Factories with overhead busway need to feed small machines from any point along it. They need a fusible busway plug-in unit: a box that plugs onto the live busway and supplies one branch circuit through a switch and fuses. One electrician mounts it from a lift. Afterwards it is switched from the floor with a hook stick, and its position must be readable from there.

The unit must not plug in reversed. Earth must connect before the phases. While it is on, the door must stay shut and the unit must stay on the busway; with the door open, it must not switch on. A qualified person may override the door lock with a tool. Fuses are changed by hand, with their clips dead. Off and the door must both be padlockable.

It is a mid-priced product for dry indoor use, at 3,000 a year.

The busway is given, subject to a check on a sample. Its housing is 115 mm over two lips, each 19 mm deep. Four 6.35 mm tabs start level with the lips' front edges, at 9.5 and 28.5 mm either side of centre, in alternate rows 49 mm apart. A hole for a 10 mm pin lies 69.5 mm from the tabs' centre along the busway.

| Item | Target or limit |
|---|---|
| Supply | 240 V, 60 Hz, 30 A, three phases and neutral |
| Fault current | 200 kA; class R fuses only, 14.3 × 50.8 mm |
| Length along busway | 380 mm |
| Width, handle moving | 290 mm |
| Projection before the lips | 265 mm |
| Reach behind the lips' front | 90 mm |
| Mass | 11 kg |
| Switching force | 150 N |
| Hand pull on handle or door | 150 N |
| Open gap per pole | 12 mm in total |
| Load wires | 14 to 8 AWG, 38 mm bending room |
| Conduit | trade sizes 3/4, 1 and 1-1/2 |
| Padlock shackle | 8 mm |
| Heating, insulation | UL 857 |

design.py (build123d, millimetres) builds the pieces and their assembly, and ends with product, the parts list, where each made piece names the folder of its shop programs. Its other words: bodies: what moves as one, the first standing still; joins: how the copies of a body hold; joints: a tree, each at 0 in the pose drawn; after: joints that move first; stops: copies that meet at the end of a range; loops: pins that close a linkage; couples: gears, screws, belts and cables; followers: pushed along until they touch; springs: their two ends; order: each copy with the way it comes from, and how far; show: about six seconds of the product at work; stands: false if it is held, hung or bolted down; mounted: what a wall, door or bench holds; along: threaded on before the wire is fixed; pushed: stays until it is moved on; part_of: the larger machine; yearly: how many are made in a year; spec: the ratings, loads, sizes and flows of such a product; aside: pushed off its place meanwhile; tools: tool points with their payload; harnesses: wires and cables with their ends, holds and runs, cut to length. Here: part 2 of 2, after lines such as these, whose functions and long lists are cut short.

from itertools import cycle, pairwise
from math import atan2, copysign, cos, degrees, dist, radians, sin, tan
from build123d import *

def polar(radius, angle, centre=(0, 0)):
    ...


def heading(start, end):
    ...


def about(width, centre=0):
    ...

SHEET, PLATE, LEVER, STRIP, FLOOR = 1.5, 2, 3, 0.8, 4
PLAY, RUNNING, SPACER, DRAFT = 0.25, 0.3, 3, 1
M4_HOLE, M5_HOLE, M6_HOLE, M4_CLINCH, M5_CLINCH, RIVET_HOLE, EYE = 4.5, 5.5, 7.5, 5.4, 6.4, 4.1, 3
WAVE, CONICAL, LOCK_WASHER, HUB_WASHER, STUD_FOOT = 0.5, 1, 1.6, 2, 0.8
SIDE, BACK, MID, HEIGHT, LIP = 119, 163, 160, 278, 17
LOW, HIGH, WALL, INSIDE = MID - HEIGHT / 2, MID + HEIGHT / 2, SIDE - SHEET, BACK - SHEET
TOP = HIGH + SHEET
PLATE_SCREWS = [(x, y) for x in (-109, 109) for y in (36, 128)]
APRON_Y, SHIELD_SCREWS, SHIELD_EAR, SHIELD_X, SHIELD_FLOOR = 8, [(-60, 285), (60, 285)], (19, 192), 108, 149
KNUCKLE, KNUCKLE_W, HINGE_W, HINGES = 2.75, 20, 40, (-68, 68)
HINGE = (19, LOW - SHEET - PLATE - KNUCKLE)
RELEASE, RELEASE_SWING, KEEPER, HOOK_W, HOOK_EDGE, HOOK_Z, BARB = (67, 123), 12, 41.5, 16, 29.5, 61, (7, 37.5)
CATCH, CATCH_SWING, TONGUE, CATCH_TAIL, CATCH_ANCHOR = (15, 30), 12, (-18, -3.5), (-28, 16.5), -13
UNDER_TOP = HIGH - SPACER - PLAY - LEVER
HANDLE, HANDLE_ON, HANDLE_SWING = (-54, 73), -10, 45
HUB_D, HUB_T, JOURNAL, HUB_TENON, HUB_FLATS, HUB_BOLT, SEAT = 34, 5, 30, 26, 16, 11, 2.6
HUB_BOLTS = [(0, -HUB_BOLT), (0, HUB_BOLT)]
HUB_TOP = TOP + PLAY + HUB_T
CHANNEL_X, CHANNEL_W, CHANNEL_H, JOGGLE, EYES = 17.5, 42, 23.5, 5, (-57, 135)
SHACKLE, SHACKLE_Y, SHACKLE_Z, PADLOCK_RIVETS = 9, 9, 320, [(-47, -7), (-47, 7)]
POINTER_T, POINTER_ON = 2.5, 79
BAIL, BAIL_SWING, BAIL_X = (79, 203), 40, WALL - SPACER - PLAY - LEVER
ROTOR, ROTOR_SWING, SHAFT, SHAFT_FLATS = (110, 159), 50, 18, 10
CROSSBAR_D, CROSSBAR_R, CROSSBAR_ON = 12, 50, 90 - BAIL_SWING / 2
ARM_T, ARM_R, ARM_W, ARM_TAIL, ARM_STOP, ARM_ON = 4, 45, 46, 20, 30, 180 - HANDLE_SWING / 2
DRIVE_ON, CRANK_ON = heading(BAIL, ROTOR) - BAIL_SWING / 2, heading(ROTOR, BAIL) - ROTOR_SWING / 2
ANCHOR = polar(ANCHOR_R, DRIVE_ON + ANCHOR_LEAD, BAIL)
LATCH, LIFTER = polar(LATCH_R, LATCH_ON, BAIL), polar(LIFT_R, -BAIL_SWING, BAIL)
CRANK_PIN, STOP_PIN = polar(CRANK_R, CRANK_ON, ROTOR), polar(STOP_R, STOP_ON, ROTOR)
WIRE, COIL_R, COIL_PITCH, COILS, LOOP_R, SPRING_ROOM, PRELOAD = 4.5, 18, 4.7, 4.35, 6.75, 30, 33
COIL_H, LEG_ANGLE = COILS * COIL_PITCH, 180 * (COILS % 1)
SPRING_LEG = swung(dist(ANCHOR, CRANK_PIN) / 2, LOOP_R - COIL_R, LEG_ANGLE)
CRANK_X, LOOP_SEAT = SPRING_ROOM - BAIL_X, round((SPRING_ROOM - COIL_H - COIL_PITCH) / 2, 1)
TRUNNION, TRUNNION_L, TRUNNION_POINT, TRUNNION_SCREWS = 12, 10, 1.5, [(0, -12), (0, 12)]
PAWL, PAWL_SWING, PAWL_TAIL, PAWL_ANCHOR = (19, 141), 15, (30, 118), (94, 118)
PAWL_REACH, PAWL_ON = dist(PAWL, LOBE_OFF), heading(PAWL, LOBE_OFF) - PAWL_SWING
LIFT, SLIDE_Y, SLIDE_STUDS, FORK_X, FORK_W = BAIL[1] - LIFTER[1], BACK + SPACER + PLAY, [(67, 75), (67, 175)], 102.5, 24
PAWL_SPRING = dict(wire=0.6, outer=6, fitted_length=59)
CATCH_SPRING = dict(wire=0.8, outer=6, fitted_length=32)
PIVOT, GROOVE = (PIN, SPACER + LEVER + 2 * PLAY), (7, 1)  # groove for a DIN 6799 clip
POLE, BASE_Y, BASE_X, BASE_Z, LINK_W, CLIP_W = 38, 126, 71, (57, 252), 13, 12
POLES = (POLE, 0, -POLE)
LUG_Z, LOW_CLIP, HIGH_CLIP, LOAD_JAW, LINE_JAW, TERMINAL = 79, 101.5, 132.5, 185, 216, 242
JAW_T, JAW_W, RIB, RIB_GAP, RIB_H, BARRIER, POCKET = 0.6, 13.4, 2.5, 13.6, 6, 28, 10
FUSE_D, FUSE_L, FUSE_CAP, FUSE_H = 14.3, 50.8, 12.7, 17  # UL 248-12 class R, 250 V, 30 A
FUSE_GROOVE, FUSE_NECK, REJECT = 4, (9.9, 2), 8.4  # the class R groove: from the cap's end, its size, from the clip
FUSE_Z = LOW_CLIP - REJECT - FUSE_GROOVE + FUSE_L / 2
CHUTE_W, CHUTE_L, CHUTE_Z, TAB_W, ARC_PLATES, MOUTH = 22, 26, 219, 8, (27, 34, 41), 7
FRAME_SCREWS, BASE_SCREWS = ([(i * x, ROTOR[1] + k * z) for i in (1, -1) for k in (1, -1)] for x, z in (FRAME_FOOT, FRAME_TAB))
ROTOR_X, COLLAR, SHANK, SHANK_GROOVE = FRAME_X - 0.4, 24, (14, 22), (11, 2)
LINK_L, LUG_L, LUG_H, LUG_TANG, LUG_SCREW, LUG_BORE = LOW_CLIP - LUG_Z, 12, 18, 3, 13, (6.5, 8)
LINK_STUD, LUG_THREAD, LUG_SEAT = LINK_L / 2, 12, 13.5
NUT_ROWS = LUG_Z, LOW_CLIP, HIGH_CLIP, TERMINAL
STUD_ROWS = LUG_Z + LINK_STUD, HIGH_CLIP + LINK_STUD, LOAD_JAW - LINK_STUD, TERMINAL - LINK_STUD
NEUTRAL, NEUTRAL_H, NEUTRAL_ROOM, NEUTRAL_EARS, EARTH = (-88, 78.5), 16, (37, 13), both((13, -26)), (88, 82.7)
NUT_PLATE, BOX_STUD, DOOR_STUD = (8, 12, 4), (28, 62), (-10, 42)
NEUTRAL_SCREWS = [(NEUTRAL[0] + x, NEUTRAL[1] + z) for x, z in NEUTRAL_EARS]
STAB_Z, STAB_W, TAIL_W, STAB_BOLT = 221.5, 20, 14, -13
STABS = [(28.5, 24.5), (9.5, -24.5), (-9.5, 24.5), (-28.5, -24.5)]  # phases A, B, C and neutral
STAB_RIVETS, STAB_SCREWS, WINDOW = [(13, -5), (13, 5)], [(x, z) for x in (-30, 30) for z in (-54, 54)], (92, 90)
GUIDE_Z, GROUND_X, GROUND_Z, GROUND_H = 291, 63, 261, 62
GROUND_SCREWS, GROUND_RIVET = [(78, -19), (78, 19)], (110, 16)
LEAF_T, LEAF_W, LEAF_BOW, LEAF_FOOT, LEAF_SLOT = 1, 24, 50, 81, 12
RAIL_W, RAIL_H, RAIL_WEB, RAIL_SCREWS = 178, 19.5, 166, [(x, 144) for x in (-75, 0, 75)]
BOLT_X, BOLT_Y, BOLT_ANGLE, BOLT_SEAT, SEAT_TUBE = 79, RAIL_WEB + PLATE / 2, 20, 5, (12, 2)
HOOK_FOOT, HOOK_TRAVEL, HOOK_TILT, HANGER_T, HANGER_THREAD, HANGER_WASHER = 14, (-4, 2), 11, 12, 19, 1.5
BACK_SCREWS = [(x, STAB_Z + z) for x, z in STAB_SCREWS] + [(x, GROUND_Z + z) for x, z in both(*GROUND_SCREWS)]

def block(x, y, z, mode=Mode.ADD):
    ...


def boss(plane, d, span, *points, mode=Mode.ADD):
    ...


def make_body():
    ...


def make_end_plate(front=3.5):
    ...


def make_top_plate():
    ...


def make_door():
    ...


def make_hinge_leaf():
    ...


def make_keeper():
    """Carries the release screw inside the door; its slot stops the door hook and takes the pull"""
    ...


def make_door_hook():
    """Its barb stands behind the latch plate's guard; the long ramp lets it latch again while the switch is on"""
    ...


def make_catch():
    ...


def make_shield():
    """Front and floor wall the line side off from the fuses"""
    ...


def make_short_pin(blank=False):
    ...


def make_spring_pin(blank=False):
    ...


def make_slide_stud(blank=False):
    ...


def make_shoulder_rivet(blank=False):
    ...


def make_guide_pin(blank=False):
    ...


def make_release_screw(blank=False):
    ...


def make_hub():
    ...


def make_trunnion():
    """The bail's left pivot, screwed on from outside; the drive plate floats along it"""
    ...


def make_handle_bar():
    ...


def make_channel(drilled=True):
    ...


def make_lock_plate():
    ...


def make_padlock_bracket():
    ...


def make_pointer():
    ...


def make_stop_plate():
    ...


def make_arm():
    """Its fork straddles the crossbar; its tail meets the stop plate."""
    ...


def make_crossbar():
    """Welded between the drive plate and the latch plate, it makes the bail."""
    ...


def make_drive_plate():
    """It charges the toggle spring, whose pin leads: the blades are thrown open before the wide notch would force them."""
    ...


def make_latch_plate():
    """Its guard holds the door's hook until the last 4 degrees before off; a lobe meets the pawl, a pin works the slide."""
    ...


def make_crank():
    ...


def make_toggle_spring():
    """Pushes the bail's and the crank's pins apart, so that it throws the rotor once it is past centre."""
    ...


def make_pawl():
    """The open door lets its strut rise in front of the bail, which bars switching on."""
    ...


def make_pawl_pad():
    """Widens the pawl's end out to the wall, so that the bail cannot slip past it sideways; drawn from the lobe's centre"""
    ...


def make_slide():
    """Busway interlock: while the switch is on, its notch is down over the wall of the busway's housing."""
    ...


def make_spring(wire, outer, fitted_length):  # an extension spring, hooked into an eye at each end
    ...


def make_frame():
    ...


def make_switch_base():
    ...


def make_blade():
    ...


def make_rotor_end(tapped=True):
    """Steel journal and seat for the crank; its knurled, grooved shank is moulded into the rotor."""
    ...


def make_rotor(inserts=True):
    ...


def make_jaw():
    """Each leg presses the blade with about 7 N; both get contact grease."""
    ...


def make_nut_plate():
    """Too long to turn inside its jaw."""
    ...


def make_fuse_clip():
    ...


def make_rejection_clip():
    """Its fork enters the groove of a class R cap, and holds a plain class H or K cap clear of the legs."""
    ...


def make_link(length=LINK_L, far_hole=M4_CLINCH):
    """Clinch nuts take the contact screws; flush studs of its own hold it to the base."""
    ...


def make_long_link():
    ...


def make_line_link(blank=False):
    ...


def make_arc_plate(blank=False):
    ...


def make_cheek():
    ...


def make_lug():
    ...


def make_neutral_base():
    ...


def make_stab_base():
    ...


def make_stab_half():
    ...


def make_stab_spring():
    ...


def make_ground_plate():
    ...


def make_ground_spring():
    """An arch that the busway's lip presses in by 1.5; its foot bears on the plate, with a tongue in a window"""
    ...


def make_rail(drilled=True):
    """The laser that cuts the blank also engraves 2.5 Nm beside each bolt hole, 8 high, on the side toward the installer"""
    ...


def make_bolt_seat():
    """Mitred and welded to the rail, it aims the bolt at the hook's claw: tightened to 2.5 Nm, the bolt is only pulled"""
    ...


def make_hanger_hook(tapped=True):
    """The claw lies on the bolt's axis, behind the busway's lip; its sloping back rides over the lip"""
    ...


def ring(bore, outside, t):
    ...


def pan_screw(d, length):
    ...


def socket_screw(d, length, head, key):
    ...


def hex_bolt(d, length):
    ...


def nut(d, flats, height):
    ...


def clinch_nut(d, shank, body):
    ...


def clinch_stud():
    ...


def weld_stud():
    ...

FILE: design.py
def rivet(d, grip):
    with BuildPart() as part:
        with Locations((0, 0, -0.34 * d), (0, 0, 0.34 * d - grip)):
            Sphere(0.94 * d)
        block(about(3 * d), about(3 * d), (-grip, 0), Mode.SUBTRACT)
        boss(Plane.XY, d, (-grip, 0))
    return part.part


def e_clip():
    with BuildPart() as clip:
        add(ring(7, 14, 0.9))
        block((0, 7), about(5.9), (0, 1), Mode.SUBTRACT)
    return clip.part


def fuse():
    neck, width = FUSE_NECK
    with BuildPart() as part:
        Cylinder(FUSE_D / 2 - 0.5, FUSE_L)
        for side in (1, -1):
            boss(Plane.XY, FUSE_D, about(FUSE_CAP, side * (FUSE_L - FUSE_CAP) / 2))
        with Locations((0, 0, FUSE_GROOVE - (FUSE_L + width) / 2)):
            add(ring(neck, FUSE_D, width), mode=Mode.SUBTRACT)
    return part.part


# ---- Places, named by the way that a piece's own +z points

def front(x, y, z):
    return Pos(x, y, z) * Rot(X=90)


def rear(x, y, z):
    return Pos(x, y, z) * Rot(X=-90)


def right(x, y, z):
    return Pos(x, y, z) * Plane.YZ.location


def left(x, y, z):
    return Pos(x, y, z) * Rot(Y=-90)


def down(x, y, z):
    return Pos(x, y, z) * Rot(X=180)


def poles(height, *rows):
    return [front(x, BASE_Y - height, z) for z in rows for x in POLES]


def n(name, *numbers):
    return [f"{name}-{k}" for k in numbers]


def every(name, count):
    return n(name, *range(1, count + 1))


def put(copies, way=None, travel=30):
    step = {"put": [copies] if isinstance(copies, str) else copies}
    return step | {"from": way, "travel": travel} if way else step


def hinge(name, at, axis, swing, on="box", **more):
    return {"name": name, "type": "hinge", "on": on, "moves": name, "at": at, "axis": axis, "range": swing, **more}


def made(material, finish, *names, **more):
    return {name: {"folder": name.lower().replace(" ", "_"), "material": material, "finish": finish, **more} for name in names}


def bought(kind, *names, **more):
    return {name: {"bought": kind, **more} for name in names}


def spring(copy, first, second, place, size):
    return {"copy": copy, "from": [first, place.position], "to": [second, (place * Pos(Z=size["fitted_length"])).position]}


ENDS = [Pos(Z=HIGH), Pos(Z=LOW) * Rot(Y=180)]  # the lower end, with its rail and hooks
SIDES = [Rot(Y=0), Rot(Y=180)]
AT_HANDLE = Pos(*HANDLE, HUB_TOP) * Rot(Z=HANDLE_ON)
AT_PADLOCK = Pos(*HANDLE, TOP) * Rot(Z=HANDLE_ON + HANDLE_SWING)
AT_ARM = Pos(*HANDLE, UNDER_TOP + LEVER) * Rot(Z=ARM_ON)
AT_DRIVE = right(-BAIL_X - LEVER, *BAIL) * Rot(Z=DRIVE_ON)
AT_TRUNNION = left(-SIDE, *BAIL)
AT_POINTER = right(SIDE + PLAY + HUB_T, *BAIL) * Rot(Z=POINTER_ON)
AT_SPRING_PINS = [right(-BAIL_X, *ANCHOR), left(CRANK_X, *CRANK_PIN)]
AT_TOGGLE = right(CRANK_X - SPRING_ROOM / 2, *CRANK_PIN) * Rot(Z=heading(ANCHOR, CRANK_PIN))
AT_TOGGLE *= Pos(*polar(-SPRING_LEG, LEG_ANGLE, polar(LOOP_R - COIL_R, LEG_ANGLE - 90)))
AT_HUB_BOLTS = [AT_ARM * down(0, 0, -ARM_T), left(BAIL_X, *BAIL), left(CRANK_X, *ROTOR)]
AT_LOCK_WASHERS = [at * Pos(*p, z) for at, z in ((AT_HANDLE, PLATE + LEVER), (AT_POINTER, POINTER_T)) for p in HUB_BOLTS]
AT_PIVOTS = [left(WALL, *PAWL), down(*CATCH, HIGH)]
AT_STUDS = [rear(x, BACK, z) for x, z in SLIDE_STUDS]
AT_PAWL_SPRING = rear(WALL - PAWL_SPRING["outer"] / 2, PAWL_TAIL[0] + 5, PAWL_TAIL[1])
AT_CATCH_SPRINGS = [rear(CATCH_ANCHOR, APRON_Y + SHEET, UNDER_TOP),
                    Pos(RELEASE[0] + 3, 8.15, RELEASE[1] + 20) * Rot(Y=57)]
AT_STABS = [Pos(x, BACK, STAB_Z + z) * SIDES[x < 0] for x, z in STABS]
AT_GROUNDS = [Pos(0, BACK, GROUND_Z) * side for side in SIDES]
AT_BOLTS = [end * Pos(0, BOLT_Y, SHEET + RAIL_H / 2) * side * Pos(X=BOLT_X) * Rot(Z=BOLT_ANGLE) for end in ENDS for side in SIDES]
AT_NEUTRAL = [front(NEUTRAL[0] + x, INSIDE - NEUTRAL_H, NEUTRAL[1]) for x in about(LINK_L)]
AT_FUSES = [Pos(x, BASE_Y - PLATE - FUSE_H, FUSE_Z) for x in POLES]
AT_LUGS = [*poles(PLATE, LUG_Z), AT_NEUTRAL[0] * Pos(Z=PLATE), front(EARTH[0], INSIDE, EARTH[1])]
AT_TERMINALS = [*poles(PLATE, TERMINAL), AT_NEUTRAL[1] * Pos(Z=PLATE)]
AT_JAW_SCREWS = [at * down(0, 0, 0) for at in poles(0, LOAD_JAW, LINE_JAW)]
AT_CLIP_SCREWS, AT_LUG_SCREWS = poles(PLATE + STRIP, LOW_CLIP, HIGH_CLIP), [at * Pos(Z=LUG_TANG) for at in AT_LUGS]
AT_LINK_STUDS = [at * down(0, 0, PLATE) for at in (*poles(0, *STUD_ROWS), AT_NEUTRAL[0] * Pos(X=LINK_STUD))]
AT_NUTS = [at * Pos(Z=PLATE + FLOOR) for at in AT_LINK_STUDS] + [rear(x, BASE_Y + FLOOR + PLATE, z) for x, z in BASE_SCREWS]
AT_EARTH_STUDS = [left(WALL, *BOX_STUD), rear(DOOR_STUD[0], SHEET, DOOR_STUD[1])]
AT_NUTS += [at * Pos(Z=STUD_FOOT) for at in AT_EARTH_STUDS]

if __name__ == "__main__":
    m5x8, m4_clinch, m5_clinch = pan_screw(5, 8), clinch_nut(4, M4_CLINCH, 7.9), clinch_nut(5, M5_CLINCH, 8.7)
    contact_screw = Pos(Z=CONICAL) * pan_screw(4, 8)

    def each(piece, places):
        return [place * piece for place in places]

    assembly = Compound(children=[
        Location() * make_body(),  # Body-1
        ENDS[0] * make_top_plate(),  # Top plate-1
        ENDS[1] * make_end_plate(),  # Bottom plate-1
        *each(m5x8, [end * Pos(*p, SHEET) for end in ENDS for p in PLATE_SCREWS]),  # Plate screw
        Location() * make_door(),  # Door-1
        *each(make_hinge_leaf(), [Pos(x, *HINGE) for x in HINGES]),  # Hinge leaf
        *each(rivet(5, HINGE_W), [right(x + HINGE_W / 2, *HINGE) for x in HINGES]),  # Hinge pin
        Pos(RELEASE[0], SHEET, RELEASE[1]) * make_keeper(),  # Keeper-1
        Pos(RELEASE[0], 2 * SHEET + PLAY, RELEASE[1]) * make_door_hook(),  # Door hook-1
        front(RELEASE[0], 2 * SHEET + PLAY, RELEASE[1]) * make_release_screw(),  # Release screw-1
        Pos(*CATCH, UNDER_TOP) * make_catch(),  # Catch-1
        *each(make_spring(**CATCH_SPRING), AT_CATCH_SPRINGS),  # Catch spring
        *each(make_shoulder_rivet(), AT_PIVOTS),  # Shoulder rivet
        *each(ring(9, 28, SPACER), AT_PIVOTS + AT_STUDS),  # Spacer
        Location() * make_shield(),  # Shield-1
        *each(m5x8, [front(x, APRON_Y - SHEET, z) for x, z in SHIELD_SCREWS]),  # Shield screw
        *each(pan_screw(4, 6), [right(SIDE, *SHIELD_EAR), left(-SIDE, *SHIELD_EAR)]),  # Side screw
        *each(m4_clinch, [left(WALL - SHEET, *SHIELD_EAR), right(SHEET - WALL, *SHIELD_EAR)]),  # Side nut
        *each(m5_clinch, [end * down(*p, 0) for end in ENDS for p in RAIL_SCREWS]),  # Clinch nut
        *each(m5_clinch, [rear(x, APRON_Y + SHEET, z) for x, z in SHIELD_SCREWS]),  # Clinch nut
        *each(m5_clinch, [end * down(*p, -SHEET) for end in ENDS for p in PLATE_SCREWS]),  # Lip nut
        *each(m5_clinch, [front(x, INSIDE, z) for x, z in BACK_SCREWS]),  # Back nut
        *each(m5_clinch, [rear(x, BACK, z) for x, z in NEUTRAL_SCREWS]),  # Back nut
        *each(m5_clinch, [front(x, INSIDE - PLATE, z) for x, z in FRAME_SCREWS]),  # Frame nut
        *each(weld_stud(), AT_EARTH_STUDS),  # Earth stud

        *each(make_hub(), [AT_HANDLE * Pos(Z=-HUB_T), AT_POINTER * Pos(Z=-HUB_T)]),  # Hub
        right(BAIL_X + LEVER, *BAIL) * ring(30.2, 42, 2.5),  # Thrust ring-1
        AT_TRUNNION * make_trunnion(),  # Trunnion-1
        *each(pan_screw(4, 8), [AT_TRUNNION * Pos(*p, HUB_T) for p in TRUNNION_SCREWS]),  # Trunnion screw
        *each(m4_clinch, [*[AT_TRUNNION * down(*p, -SHEET) for p in TRUNNION_SCREWS], rear(EARTH[0], BACK, EARTH[1])]),  # Wall nut
        *each(ring(6.6, 22, HUB_WASHER), AT_HUB_BOLTS),  # Hub washer
        *each(ring(6.1, 9.9, LOCK_WASHER), [at * Pos(Z=HUB_WASHER) for at in AT_HUB_BOLTS]),  # Hub lock washer
        *each(hex_bolt(6, 12), [at * Pos(Z=HUB_WASHER + LOCK_WASHER) for at in AT_HUB_BOLTS]),  # Hub bolt
        AT_HANDLE * make_lock_plate(),  # Lock plate-1
        AT_HANDLE * Pos(Z=PLATE) * make_channel(),  # Channel-1
        AT_HANDLE * Pos(Z=PLATE + CHANNEL_H) * make_handle_bar(),  # Handle bar-1
        *each(ring(5.1, 8.8, LOCK_WASHER), AT_LOCK_WASHERS),  # Lock washer
        *each(hex_bolt(5, 12), [at * Pos(Z=LOCK_WASHER) for at in AT_LOCK_WASHERS[:2]]),  # Channel bolt
        *each(socket_screw(5, 10, 8.5, 4), [at * Pos(Z=LOCK_WASHER) for at in AT_LOCK_WASHERS[2:]]),  # Pointer screw
        AT_POINTER * make_pointer(),  # Pointer-1
        AT_PADLOCK * make_padlock_bracket(),  # Padlock bracket-1
        *each(rivet(4, PLATE + SHEET), [AT_PADLOCK * Pos(*p, PLATE) for p in PADLOCK_RIVETS]),  # Bracket rivet
        Pos(*HANDLE, HIGH) * make_stop_plate(),  # Stop plate-1
        AT_ARM * make_arm(),  # Arm-1
        Pos(0, *polar(CROSSBAR_R, CROSSBAR_ON, BAIL)) * make_crossbar(),  # Crossbar-1
        AT_DRIVE * make_drive_plate(),  # Drive plate-1
        right(BAIL_X, *BAIL) * make_latch_plate(),  # Latch plate-1
        *each(make_short_pin(), [left(BAIL_X, *LIFTER), right(CRANK_X + LEVER, *STOP_PIN)]),  # Short pin
        *each(make_spring_pin(), AT_SPRING_PINS),  # Spring pin
        AT_TOGGLE * make_toggle_spring(),  # Toggle spring-1
        *each(e_clip(), [at * Pos(Z=LOOP_SEAT + COIL_PITCH) for at in AT_SPRING_PINS]),  # Spring clip
        right(CRANK_X, *ROTOR) * Rot(Z=CRANK_ON) * make_crank(),  # Crank-1
        right(BAIL_X, *PAWL) * make_pawl(),  # Pawl-1
        right(BAIL_X + LEVER, *PAWL) * Rot(Z=PAWL_ON) * Pos(X=PAWL_REACH) * make_pawl_pad(),  # Pawl pad-1
        AT_PAWL_SPRING * make_spring(**PAWL_SPRING),  # Pawl spring-1
        Pos(0, SLIDE_Y, LIFTER[1]) * make_slide(),  # Slide-1
        *each(make_slide_stud(), AT_STUDS),  # Slide stud
        *each(e_clip(), [at * Pos(Z=PIVOT[1]) for at in AT_STUDS]),  # Slide clip

        *each(make_frame(), [Pos(0, *ROTOR) * side for side in SIDES]),  # Frame
        *each(pan_screw(5, 6), [rear(x, BACK, z) for x, z in FRAME_SCREWS]),  # Frame screw
        front(0, BASE_Y, 0) * make_switch_base(),  # Switch base-1
        *each(pan_screw(4, 12), [front(x, BASE_Y, z) for x, z in BASE_SCREWS]),  # Base screw
        Pos(0, *ROTOR) * make_rotor(),  # Rotor-1
        left(-ROTOR_X, *ROTOR) * make_rotor_end(),  # Rotor end-1
        *each(make_blade(), [Pos(x, *ROTOR) for x in POLES]),  # Moving contact
        *each(make_jaw(), poles(PLATE, LOAD_JAW, LINE_JAW)),  # Jaw
        *each(contact_screw, AT_JAW_SCREWS),  # Jaw screw
        *each(make_nut_plate(), poles(PLATE + JAW_T, LOAD_JAW, LINE_JAW)),  # Nut plate
        *each(make_line_link(), poles(0, CHUTE_Z)),  # Line link
        *each(make_arc_plate(), [at * Pos(Z=z) for at in poles(0, CHUTE_Z) for z in ARC_PLATES]),  # Arc plate
        *each(make_cheek(), [at * right(x - SHEET / 2, 0, 0) for at in poles(0, CHUTE_Z) for x in about(CHUTE_W + SHEET)]),  # Cheek
        *each(make_long_link(), poles(0, HIGH_CLIP)),  # Long link
        *each(make_link(), [*poles(0, LUG_Z), AT_NEUTRAL[0] * Rot(Z=-90)]),  # Short link
        *each(m4_clinch, [at * down(0, 0, 0) for at in poles(0, *NUT_ROWS) + AT_NEUTRAL]),  # Link nut
        *each(clinch_stud(), AT_LINK_STUDS),  # Link stud
        *each(make_rejection_clip(), [at * Rot(Z=180) for at in poles(PLATE, LOW_CLIP)]),  # Rejection clip
        *each(make_fuse_clip(), poles(PLATE, HIGH_CLIP)),  # Fuse clip
        *each(contact_screw, AT_CLIP_SCREWS),  # Clip screw
        *each(fuse(), AT_FUSES),  # Fuse
        *each(make_lug(), AT_LUGS),  # Lug
        *each(Pos(Z=CONICAL) * pan_screw(4, 10), AT_LUG_SCREWS[:4]),  # Lug screw
        AT_LUG_SCREWS[4] * contact_screw,  # Earth screw-1
        *each(socket_screw(6, 12, 0, 3), [at * Pos(0, -LUG_SCREW, LUG_H + 3) for at in AT_LUGS]),  # Wire screw
        *each(contact_screw, AT_TERMINALS),  # Terminal screw
        *each(ring(4.3, 9, CONICAL), AT_JAW_SCREWS + AT_CLIP_SCREWS + AT_LUG_SCREWS + AT_TERMINALS),  # Conical washer
        *each(ring(4.3, 9, WAVE), AT_NUTS),  # Wave washer
        *each(nut(4, 7, 3.2), [at * Pos(Z=WAVE) for at in AT_NUTS]),  # Nut
        front(NEUTRAL[0], INSIDE, NEUTRAL[1]) * make_neutral_base(),  # Neutral base-1
        *each(m5x8, [front(x, INSIDE - FLOOR, z) for x, z in NEUTRAL_SCREWS]),  # Neutral screw

        front(0, BACK, STAB_Z) * make_stab_base(),  # Stab base-1
        *each(m5x8, [rear(x, BACK + FLOOR, STAB_Z + z) for x, z in STAB_SCREWS]),  # Back screw
        *each(make_stab_half(), [at * side for at in AT_STABS for side in SIDES]),  # Stab half
        *each(make_stab_spring(), [at * side for at in AT_STABS for side in SIDES]),  # Stab spring
        *each(rivet(3, 2 * (SHEET + STRIP)), [at * right(SHEET + STRIP, *p) for at in AT_STABS for p in STAB_RIVETS]),  # Stab rivet
        *each(pan_screw(5, 12), [at * right(SHEET, STAB_BOLT, 0) for at in AT_STABS]),  # Stab screw
        *each(ring(5.1, 8.8, LOCK_WASHER), [at * left(-SHEET, STAB_BOLT, 0) for at in AT_STABS]),  # Stab washer
        *each(nut(5, 8, 4.7), [at * left(-SHEET - LOCK_WASHER, STAB_BOLT, 0) for at in AT_STABS]),  # Stab nut
        rear(0, BACK, GUIDE_Z) * make_guide_pin(),  # Guide pin-1
        *each(make_ground_plate(), AT_GROUNDS),  # Ground plate
        *each(m5x8, [at * rear(x, LEVER, z) for at in AT_GROUNDS for x, z in GROUND_SCREWS]),  # Back screw
        *each(make_ground_spring(), [at * Pos(GROUND_X, *GROUND_RIVET) for at in AT_GROUNDS]),  # Ground spring
        *each(rivet(4, LEVER + LEAF_T), [at * right(GROUND_X + LEVER, *GROUND_RIVET) for at in AT_GROUNDS]),  # Ground rivet
        *each(make_rail(), [end * Pos(Z=SHEET) for end in ENDS]),  # Rail
        *each(m5x8, [end * Pos(*p, SHEET + PLATE) for end in ENDS for p in RAIL_SCREWS]),  # Rail screw
        *each(make_bolt_seat(), [at * rear(0, -BOLT_SEAT, 0) for at in AT_BOLTS]),  # Bolt seat
        *each(make_hanger_hook(), AT_BOLTS),  # Hanger hook
        *each(ring(6.4, 14, HANGER_WASHER), [at * front(0, -BOLT_SEAT, 0) for at in AT_BOLTS]),  # Hanger washer
        *each(hex_bolt(6, 35), [at * front(0, -BOLT_SEAT - HANGER_WASHER, 0) for at in AT_BOLTS]),  # Hanger bolt
        *each(ring(5.5, 10, 4), [at * rear(0, 3.3, 0) for at in AT_BOLTS]),  # Bolt retainer
    ])

UP, DOWN, RIGHT, LEFT, FRONT, REAR = [0, 0, 1], [0, 0, -1], [1, 0, 0], [-1, 0, 0], [0, -1, 0], [0, 1, 0]
GREY, ZINC, TIN = "#8b908d paint", "zinc steel", "tin"
LEADS = [("L1", "black", 88, [42, 137, 288]), ("L2", "red", 108, [9, 140, 272]), ("L3", "blue", 72, [-24, 137, 278]),
         ("N", "white", 112, [-40, 148, 125])]
# Each link with the clinch nuts and the studs that are pressed into it
LINKS = {"Short link-4": (n("Link nut", 13, 14), n("Link stud", 13))}
for k in (1, 2, 3):
    LINKS |= {f"Short link-{k}": (n("Link nut", k, k + 3), n("Link stud", k)),
              f"Long link-{k}": (n("Link nut", k + 6), n("Link stud", k + 3, k + 6)),
              f"Line link-{k}": (n("Link nut", k + 9), n("Link stud", k + 9))}

product = {
    "name": "Fusible busway plug-in unit, 30 A, 240 V",
    "yearly": 3000,
    "part_of": "busway",
    "stands": False,
    "mounted": every("Rail", 2),
    "pieces": {
        # The faces of earth joints are masked before painting
        **made("steel DC01", GREY, "Door", "Hinge leaf", "Shield"),
        **made("mild steel S235", GREY, "Body", "Top plate", "Bottom plate", "Keeper", "Stop plate"),
        **made("mild steel S235", ZINC, "Pointer", "Crossbar", "Nut plate", "Bolt seat"),
        **made("structural steel S355", ZINC, "Door hook", "Catch", "Lock plate", "Channel", "Handle bar", "Padlock bracket",
               "Arm", "Drive plate", "Latch plate", "Crank", "Pawl", "Pawl pad", "Rail", "Frame", "Hanger hook"),
        **made("structural steel S355", GREY, "Ground plate"),
        **made("structural steel S355", "black paint", "Slide"),
        **made("cold-heading steel C10C", ZINC, "Release screw", "Shoulder rivet", "Short pin", "Spring pin", "Slide stud",
               "Guide pin", set=True),
        **made("free-cutting steel 11SMnPb30", ZINC, "Hub", "Trunnion", "Rotor end"),
        **made("spring steel", ZINC, "Toggle spring"),
        **made("stainless steel 304", "stainless steel", "Catch spring", "Pawl spring"),
        **made("spring steel", "blackened steel", "Stab spring", flexible=True),
        **made("BMC", "black plastic", "Switch base", "Stab base", "Neutral base", "Rotor", "Cheek"),
        **made("steel DC01", ZINC, "Arc plate", set=True),
        **made("copper ETP", "silver", "Moving contact", "Stab half"),
        **made("copper ETP", TIN, "Long link", "Short link"),
        **made("copper ETP", TIN, "Line link", set=True),
        **made("phosphor bronze", "silver", "Jaw", "Fuse clip", "Rejection clip", flexible=True),
        **made("phosphor bronze", TIN, "Ground spring", flexible=True),
        **made("aluminium 6101-T6", TIN, "Lug"),
        # Screws that go into clinch nuts without a washer have a locking patch
        **bought("ISO7045 M5x8", "Plate screw", "Shield screw", "Neutral screw", "Back screw", "Rail screw"),
        **bought("ISO7045 M5x6", "Frame screw"),
        **bought("ISO7045 M5x12", "Stab screw"),
        **bought("ISO7045 M4x6", "Side screw"),
        **bought("ISO7045 M4x8", "Jaw screw", "Clip screw", "Terminal screw", "Earth screw", "Trunnion screw"),
        **bought("ISO7045 M4x10", "Lug screw"),
        **bought("ISO7045 M4x12", "Base screw"),
        **bought("ISO4762 M5x10", "Pointer screw", finish=ZINC),
        **bought("ISO4026 M6x12", "Wire screw"),
        **bought("ISO4017 M5x12", "Channel bolt"),
        **bought("ISO4017 M6x12", "Hub bolt"),
        **bought("ISO4017 M6x35", "Hanger bolt"),
        **bought("ISO4032 M4", "Nut"),
        **bought("ISO4032 M5", "Stab nut"),
        **bought("CLINCH M4", "Side nut", "Wall nut", "Link nut"),
        **bought("STUD M4x10", "Link stud"),
        **bought("CLINCH M5", "Clinch nut", "Lip nut", "Back nut", "Frame nut"),
        **bought("earth weld stud M4x10, flange 9", "Earth stud", material="steel", finish="copper",
                 threads=[{"male": True, "d": 4, "pitch": 0.7, "from": [0, 0, STUD_FOOT], "to": [0, 0, 10]}]),
        **bought("DIN6799 7", "Spring clip", "Slide clip"),
        **bought("DIN137 M4", "Wave washer"),
        **bought("spring washer DIN 7980, 5", "Lock washer", "Stab washer", material="spring steel", finish=ZINC),
        **bought("spring washer DIN 7980, 6", "Hub lock washer", material="spring steel", finish=ZINC),
        **bought("conical spring washer DIN 6796, 4", "Conical washer", material="spring steel", finish=ZINC),
        **bought("conical spring washer DIN 6796, 6", "Hanger washer", material="spring steel", finish=ZINC),
        **bought("extra large washer ISO 7094, 6", "Hub washer", material="steel", finish=ZINC),
        **bought("support washer DIN 988, 30 x 42 x 2.5", "Thrust ring", material="spring steel", finish="blackened steel"),
        **bought("nylon spacer washer DIN 440, 9 x 28 x 3", "Spacer", material="PA6", finish="white plastic"),
        **bought("rubber retaining washer 5.5 x 10 x 4", "Bolt retainer", material="rubber CR", finish="black rubber"),
        **bought("RIVET 5x40", "Hinge pin"),
        **bought("RIVET 4x3.5", "Bracket rivet"),
        **bought("RIVET 4x4", "Ground rivet"),
        **bought("RIVET 3x4.6", "Stab rivet"),
        **bought("cartridge fuse 14.3 x 50.8, class RK5, 250 V 30 A, 200 kA", "Fuse", finish="brass", grams=20),
    },
    "bodies": {
        "box": ["Body-1"],
        "handle": ["Handle bar-1", "Channel-1", "Lock plate-1", "Hub-1", "Arm-1", "Hub washer-1", "Hub lock washer-1", "Hub bolt-1",
                   *every("Channel bolt", 2), *every("Lock washer", 2)],
        "bail": ["Crossbar-1", "Drive plate-1", "Latch plate-1", "Pointer-1", "Spring pin-1", "Spring clip-1",
                 "Hub-2", "Thrust ring-1", "Hub washer-2", "Hub lock washer-2", "Hub bolt-2",
                 "Short pin-1", *every("Pointer screw", 2), *n("Lock washer", 3, 4)],
        "rotor": ["Rotor-1", "Rotor end-1", "Crank-1", "Hub washer-3", "Hub lock washer-3", "Hub bolt-3",
                  "Spring pin-2", "Spring clip-2", "Short pin-2", *every("Moving contact", 3)],
        "slide": ["Slide-1"],
        "pawl": ["Pawl-1", "Pawl pad-1"],
        "catch": ["Catch-1"],
        "door": ["Door-1", "Keeper-1", "Catch spring-2", "Earth stud-2", "Wave washer-19", "Nut-19"],
        "release": ["Release screw-1", "Door hook-1"],
        **{f"tilt {k}": n("Hanger washer", k) for k in (1, 2, 3, 4)},
        **{f"bolt {k}": n("Hanger bolt", k) + n("Bolt retainer", k) for k in (1, 2, 3, 4)},
        **{f"hook {k}": n("Hanger hook", k) for k in (1, 2, 3, 4)},
    },
    "joins": [
        ["Handle bar-1", "Channel-1", "weld"],  # MIG fillets
        ["Crossbar-1", "Drive plate-1", "weld"], ["Crossbar-1", "Latch plate-1", "weld"],  # MIG fillets
        ["Pawl pad-1", "Pawl-1", "weld"],  # MIG fillets, clear of the stop face
        *[[seat, f"Rail-{k}", "weld"] for k in (1, 2) for seat in n("Bolt seat", 2 * k - 1, 2 * k)],  # TIG tacks
        ["Earth stud-1", "Body-1", "weld"], ["Earth stud-2", "Door-1", "weld"],  # stud welds
        ["Keeper-1", "Door-1", "weld"], ["Stop plate-1", "Top plate-1", "weld"],  # spot welds
        *[[leaf, "Bottom plate-1", "weld"] for leaf in every("Hinge leaf", 2)],  # spot welds
        # Clinch nuts hold by the sheet flowing into their shanks, not by interference
        *[[copy, "Top plate-1", "press"] for copy in n("Clinch nut", 1, 2, 3, 7, 8)],
        *[[copy, "Bottom plate-1", "press"] for copy in n("Clinch nut", 4, 5, 6)],
        *[[copy, "Body-1", "press"] for copy in every("Lip nut", 8) + every("Back nut", 10) + every("Wall nut", 3)],
        *[[copy, link, "press"] for link, (nuts, studs) in LINKS.items() for copy in nuts + studs],
        *[[copy, f"Frame-{k}", "press"] for k in (1, 2) for copy in n("Frame nut", 2 * k - 1, 2 * k)],
        *[[copy, "Shield-1", "press"] for copy in every("Side nut", 2)],
        *[[pin, "Body-1", "stake"] for pin in ["Guide pin-1", "Shoulder rivet-1", *every("Slide stud", 2)]],
        ["Spring pin-1", "Drive plate-1", "stake"], ["Short pin-1", "Latch plate-1", "stake"],
        ["Spring pin-2", "Crank-1", "stake"], ["Short pin-2", "Crank-1", "stake"],
        ["Shoulder rivet-2", "Top plate-1", "stake"], ["Release screw-1", "Door hook-1", "stake"],
        *[[plate, cheek, "stake"] for k in (1, 2, 3) for cheek in n("Cheek", 2 * k - 1, 2 * k)
          for plate in n("Line link", k) + n("Arc plate", 3 * k - 2, 3 * k - 1, 3 * k)],
        *[[f"Bolt retainer-{k}", f"Hanger bolt-{k}", "press"] for k in (1, 2, 3, 4)],
        *[["Rotor-1", insert, "overmould"] for insert in ["Rotor end-1", *every("Moving contact", 3)]],
        *[[clip, f"Fuse-{k}", "snap"] for k in (1, 2, 3) for clip in n("Fuse clip", k) + n("Rejection clip", k)],
    ],
    "joints": [
        hinge("handle", [*HANDLE, HIGH], UP, [0, HANDLE_SWING]),
        hinge("bail", [0, *BAIL], RIGHT, [0, BAIL_SWING]),
        hinge("rotor", [0, *ROTOR], RIGHT, [0, ROTOR_SWING]),
        {"name": "slide", "type": "slide", "on": "box", "moves": "slide", "at": [FORK_X, *LIFTER], "axis": UP, "range": [0, LIFT]},
        hinge("catch", [*CATCH, UNDER_TOP], DOWN, [0, CATCH_SWING]),
        # With the release screw turned, the door also opens while the switch is on
        hinge("door", [0, *HINGE], RIGHT, [0, 180], after={"handle": HANDLE_SWING, "catch": CATCH_SWING}, holds_by="hand"),
        hinge("release", [RELEASE[0], SHEET, RELEASE[1]], FRONT, [0, RELEASE_SWING], on="door"),
        hinge("pawl", [BAIL_X, *PAWL], RIGHT, [0, PAWL_SWING]),
        # While its bolt is slack, each hook rocks outward in the rail's hole to pass the busway's lip; as a hinge
        *[hinge(f"tilt {k}", (at * Pos(-7.5, -1)).position, DOWN if at.position.X > 0 else UP, [0, HOOK_TILT], slack=True)
          for k, at in enumerate(AT_BOLTS, 1)],
        *[hinge(f"bolt {k}", at.position, at.y_axis.direction, [360 * end for end in HOOK_TRAVEL], on=f"tilt {k}")
          for k, at in enumerate(AT_BOLTS, 1)],
        *[{"name": f"hook {k}", "type": "slide", "on": f"tilt {k}", "moves": f"hook {k}", "at": at.position,
           "axis": -at.y_axis.direction, "range": HOOK_TRAVEL} for k, at in enumerate(AT_BOLTS, 1)],
    ],
    "couples": [
        # Fork on crossbar: the ratio is the mean, and the fork has 3 mm of play at mid-stroke
        {"follows": "bail", "drive": "handle", "ratio": BAIL_SWING / HANDLE_SWING, "between": ["Crossbar-1", "Arm-1"]},
        *[{"follows": f"hook {k}", "drive": f"bolt {k}", "ratio": 1 / 360, "between": n("Hanger hook", k) + n("Hanger bolt", k)}
          for k in (1, 2, 3, 4)],
    ],
    "loops": [{"between": ["slide", "bail"], "type": "slot", "along": REAR, "at": [FORK_X, *LIFTER], "axis": RIGHT}],
    "followers": [
        # The drive plate only starts the rotor; the toggle spring throws it on to its stop
        {"joint": "rotor", "between": ["Crank-1", "Drive plate-1"], "pushed": True},
        {"joint": "pawl", "between": ["Pawl-1", "Door-1"], "toward": 1},
    ],
    "stops": [{"joint": joint, "at": at, "between": pair} for joint, ends, *pair in (
        ("handle", (0, HANDLE_SWING), "Arm-1", "Stop plate-1"),
        ("rotor", (0, ROTOR_SWING), "Short pin-2", "Frame-2"),
        ("slide", (0, LIFT), "Slide-1", "Slide stud-1"),
        ("catch", (0, CATCH_SWING), "Catch-1", "Top plate-1"),
        ("release", (0, RELEASE_SWING), "Door hook-1", "Keeper-1"),
        ("door", (0,), "Door-1", "Body-1")) for at in ends],
    "springs": [
        {"copy": "Toggle spring-1", "from": ["bail", [CRANK_X - (SPRING_ROOM + COIL_H) / 2, *ANCHOR]],
         "to": ["rotor", [CRANK_X - (SPRING_ROOM - COIL_H) / 2, *CRANK_PIN]]},
        spring("Pawl spring-1", "pawl", "box", AT_PAWL_SPRING, PAWL_SPRING),
        spring("Catch spring-1", "box", "catch", AT_CATCH_SPRINGS[0], CATCH_SPRING),
        spring("Catch spring-2", "release", "door", AT_CATCH_SPRINGS[1], CATCH_SPRING),
    ],
    # All welding is done before coating, and so before these steps
    "order": [
        put("Body-1"), put("Earth stud-1", LEFT), put(every("Lip nut", 4), DOWN, 10), put(n("Lip nut", 5, 6, 7, 8), UP, 10),
        put(every("Back nut", 8), FRONT, 170), put(["Guide pin-1", *every("Slide stud", 2), *n("Back nut", 9, 10)], REAR),
        put(every("Wall nut", 2), RIGHT), put("Wall nut-3", REAR),
        *[{"group": f"stab {k}", "steps": [
            put(f"Stab half-{2 * k}"), put(f"Stab half-{2 * k - 1}", out), put(f"Stab spring-{2 * k - 1}", out),
            put(f"Stab spring-{2 * k}", back), put(n("Stab rivet", 2 * k - 1, 2 * k), out)]}
          for k, out, back in ((1, RIGHT, LEFT), (2, RIGHT, LEFT), (3, LEFT, RIGHT), (4, LEFT, RIGHT))],
        {"group": "plug", "steps": [
            put("Stab base-1"), *[put(f"@stab {k}", REAR, 90) for k in (1, 2, 3, 4)],
            put(n("Stab screw", 1, 2), RIGHT, 12), put(n("Stab washer", 1, 2), LEFT, 11), put(n("Stab nut", 1, 2), LEFT, 9),
            put(n("Stab screw", 3, 4), LEFT, 12), put(n("Stab washer", 3, 4), RIGHT, 11), put(n("Stab nut", 3, 4), RIGHT, 9)]},
        put("@plug", REAR, 120),
        *[{"group": f"ground {k}", "steps": [put(f"Ground plate-{k}"), put(f"Ground spring-{k}", way), put(f"Ground rivet-{k}", way)]}
          for k, way in ((1, LEFT), (2, RIGHT))],
        put("@ground 1", REAR, 100), put("@ground 2", REAR, 100), put(every("Back screw", 8), REAR, 100),
        *[{"group": link.lower(), "steps": [put(link), put(nuts, REAR), put(studs, FRONT)]} for link, (nuts, studs) in LINKS.items()],
        {"group": "neutral", "steps": [
            put("Neutral base-1"), put("@short link-4", FRONT), put("Wave washer-13", REAR), put("Nut-13", REAR), put("Lug-4", FRONT),
            put(n("Conical washer", 16, 21), FRONT), put(["Lug screw-4", "Terminal screw-4"], FRONT)]},
        put("@neutral", FRONT, 170), put(every("Neutral screw", 2), FRONT),
        put("Lug-5", FRONT, 170), put("Conical washer-17", FRONT), put("Earth screw-1", FRONT),
        *[{"group": f"chute {k}", "steps": [
            put(f"Cheek-{2 * k - 1}"), put(f"@line link-{k}", RIGHT), put(n("Arc plate", 3 * k - 2, 3 * k - 1, 3 * k), RIGHT),
            put(f"Cheek-{2 * k}", RIGHT)]} for k in (1, 2, 3)],
        # The rotor is moulded round its inserts
        {"group": "rotor", "steps": [put(["Rotor end-1", *every("Moving contact", 3)]), put("Rotor-1", DOWN)]},
        {"group": "crank", "steps": [put("Crank-1"), put("Spring pin-2", LEFT), put("Short pin-2", RIGHT)]},
        {"group": "bail", "steps": [put("Crossbar-1"), put("Drive plate-1", LEFT), put("Latch plate-1", RIGHT),
                                    put("Spring pin-1", RIGHT), put("Short pin-1", LEFT)]},
        *[{"group": f"frame {k}", "steps": [put(f"Frame-{k}"), put(n("Frame nut", 2 * k - 1, 2 * k), FRONT)]} for k in (1, 2)],
        {"group": "switch", "steps": [
            put("Switch base-1"), *[put(f"@{kind} link-{k}", FRONT, 40) for kind in ("short", "long") for k in (1, 2, 3)],
            *[put(f"@chute {k}", FRONT, 40) for k in (1, 2, 3)], put(every("Wave washer", 12), REAR), put(every("Nut", 12), REAR),
            put(every("Rejection clip", 3) + every("Fuse clip", 3) + every("Lug", 3) + every("Jaw", 3), FRONT),
            put(n("Jaw", 4, 5, 6), UP, 50), put(every("Nut plate", 3), DOWN, 12), put(n("Nut plate", 4, 5, 6), UP),
            put(n("Conical washer", *range(7, 16), 18, 19, 20), FRONT),
            put(every("Clip screw", 6) + every("Lug screw", 3) + every("Terminal screw", 3), FRONT),
            put(every("Conical washer", 6), REAR), put(every("Jaw screw", 6), REAR),
            put("@rotor", FRONT, 60), put("@frame 1", RIGHT), put("@frame 2", LEFT), put(every("Base screw", 4), FRONT),
            put(n("Wave washer", 14, 15, 16, 17), REAR), put(n("Nut", 14, 15, 16, 17), REAR),
            put("@crank", LEFT), *[put(f"{piece}-3", LEFT) for piece in ("Hub washer", "Hub lock washer", "Hub bolt")],
            put("Toggle spring-1", LEFT), put("Spring clip-2", DOWN, 10),
            {"put": ["@bail"], "path": [[-7, 0, 0], [0, -140, 0]]}, put("Spring clip-1", FRONT, 10)]},
        put("@switch", FRONT, 170), put(every("Frame screw", 4), REAR), put(every("Wire screw", 5), FRONT),
        put("Thrust ring-1", FRONT, 110), put("Hub-2", RIGHT),
        *[put(f"{piece}-2", LEFT, 45) for piece in ("Hub washer", "Hub lock washer", "Hub bolt")],
        put("Trunnion-1", LEFT), put(every("Trunnion screw", 2), LEFT),
        put(n("Spacer", 3, 4), REAR), put("Slide-1", REAR, 130), put(every("Slide clip", 2), LEFT, 6),
        {"group": "pawl", "steps": [put("Pawl-1"), put("Pawl pad-1", RIGHT)]},
        put("Spacer-1", LEFT, 15), put("@pawl", LEFT, 15), put("Shoulder rivet-1", LEFT), put("Pawl spring-1", LEFT),
        put("Pointer-1", RIGHT), put(n("Lock washer", 3, 4), RIGHT), put(every("Pointer screw", 2), RIGHT),
        {"group": "handle", "steps": [put("Channel-1"), put("Handle bar-1", UP)]},
        {"group": "top", "steps": [
            put("Top plate-1"), put("Stop plate-1", DOWN), put(every("Clinch nut", 3), DOWN), put(n("Clinch nut", 7, 8), REAR, 10),
            put("Padlock bracket-1", UP), put(every("Bracket rivet", 2), UP),
            put("Spacer-2", DOWN), {"put": ["Catch-1"], "path": [[-4.8, 0, 0], [0, 38, 0], [0, 0, -30]]},
            put("Shoulder rivet-2", DOWN), put("Catch spring-1", DOWN),
            put("Hub-1", UP), put("Arm-1", DOWN), put("Hub washer-1", DOWN), put("Hub lock washer-1", DOWN), put("Hub bolt-1", DOWN),
            put("Lock plate-1", UP), put("@handle", UP), put(every("Lock washer", 2), UP, 5), put(every("Channel bolt", 2), UP, 12)]},
        {"put": ["@top"], "path": [[0, 0, 0.5], [6, 0, 0], [0, 0, 70]]}, put(every("Plate screw", 4), UP),
        {"group": "bottom", "steps": [put("Bottom plate-1"), put(every("Hinge leaf", 2), DOWN), put(n("Clinch nut", 4, 5, 6), UP)]},
        put("@bottom", DOWN), put(n("Plate screw", 5, 6, 7, 8), DOWN), put("Wave washer-18", LEFT), put("Nut-18", LEFT),
        {"group": "shield", "steps": [put("Shield-1"), put("Side nut-1", LEFT, 10), put("Side nut-2", RIGHT, 10)]},
        put("@shield", FRONT, 110), put(every("Shield screw", 2), FRONT), put("Side screw-1", RIGHT), put("Side screw-2", LEFT),
        put(every("Fuse", 3), FRONT, 130),

        {"group": "door", "steps": [
            put("Door-1"), put(["Keeper-1", "Earth stud-2"], REAR), put("Door hook-1", UP, 55), put("Release screw-1", FRONT),
            put("Catch spring-2", REAR), put("Wave washer-19", REAR), put("Nut-19", REAR)]},
        put("@door", FRONT, 70) | {"aside": {"Catch-1": [-4.5, 0, 0]}},  # the catch swings aside on its rivet
        put("Hinge pin-1", LEFT, 50), put("Hinge pin-2", RIGHT, 50),
        *[{"group": f"rail {k}", "steps": [put(f"Rail-{k}"), put(n("Bolt seat", 2 * k - 1, 2 * k), FRONT)]} for k in (1, 2)],
        put("@rail 1", UP), put("@rail 2", DOWN),
        *[put(f"{piece}-{k}", list(way * at.y_axis.direction), 40) for k, at in enumerate(AT_BOLTS, 1)
          for piece, way in (("Hanger washer", -1), ("Hanger bolt", -1), ("Bolt retainer", 1), ("Hanger hook", 1))],
        put(n("Rail screw", 1, 2, 3), UP), put(n("Rail screw", 4, 5, 6), DOWN),
    ],
    # The leads are bolted to the stabs on the bench, and to the line terminals from the front once the switch is in
    "harnesses": [{
        "name": net, "after": f"Stab nut-{k + 1}",
        "ends": {"stab": {"on": f"Stab half-{2 * k + 1}", "by": "ring M5", "at": (AT_STABS[k] * Pos(SHEET, STAB_BOLT)).position,
                          "out": DOWN if net == "N" else UP, "row": RIGHT if k < 2 else LEFT},
                 "link": {"on": "Short link-4" if net == "N" else f"Line link-{k + 1}", "by": "ring M4", "at": AT_TERMINALS[k].position,
                          "out": {"L1": [0.25, 0, 1], "N": [1, 0, 0.6]}.get(net, UP), "row": FRONT,
                          "after": "@neutral" if net == "N" else "@switch"}},
        "runs": [["stab", length, via, "link"]],
        "wires": [[net, "stab.1", "link.1", f"AWG8 {colour}", 30]]} for k, (net, colour, length, via) in enumerate(LEADS)] + [{
        "name": "Door bond", "after": "@bottom",
        "ends": {"box": {"on": "Earth stud-1", "by": "ring M4", "at": AT_NUTS[-2].position, "out": [0, -0.6, -0.8], "row": LEFT},
                 "door": {"on": "Earth stud-2", "by": "ring M4", "at": AT_NUTS[-1].position, "out": RIGHT, "row": REAR}},
        "runs": [["box", 150, [60, 22, 38], "door"]],
        "wires": [["PE", "box.1", "door.1", "4 mm2 flex green-yellow"]]}],
    "spec": {
        # 200 kA with class R fuses, the only kind that the clips take
        "volts": 240, "amps": 30, "hz": 60, "ka": 200, "watts_lost": 12,
        # The plain clips have the sizes of a 14x51 holder; the rejection clips make it class R
        "mates": [*[[f"Fuse clip-{k}", "holder 14x51", at.position, UP] for k, at in enumerate(AT_FUSES, 1)],
                  *[[clip, "UL class R rejection clip, 250 V 30 A"] for clip in every("Rejection clip", 3)],
                  ["Stab half-1", "busway tab 6.35"]],
        "swap": {"pull": FRONT, "grip": "Fuse-1", "release": "door", "live": False, "tools": False},
        "work": [{"drive": "handle", "by": "arm", "out": "rotor", "travel": ROTOR_SWING, "newtons": 1700}],
        "loads": [{"joint": "handle", "newtons": 150}, {"on": "Door-1", "newtons": 150, "way": FRONT, "at": [0, 0, HIGH - 15]}],
    },
    "show": [
        {"move": {"handle": HANDLE_SWING}, "seconds": 1.2}, {"move": {"catch": CATCH_SWING}, "seconds": 0.4},
        {"move": {"door": 100}, "seconds": 1.6}, {"move": {"door": 0}, "seconds": 1.4},
        {"move": {"catch": 0}, "seconds": 0.3}, {"move": {"handle": 0}, "seconds": 1.2},
    ],
}
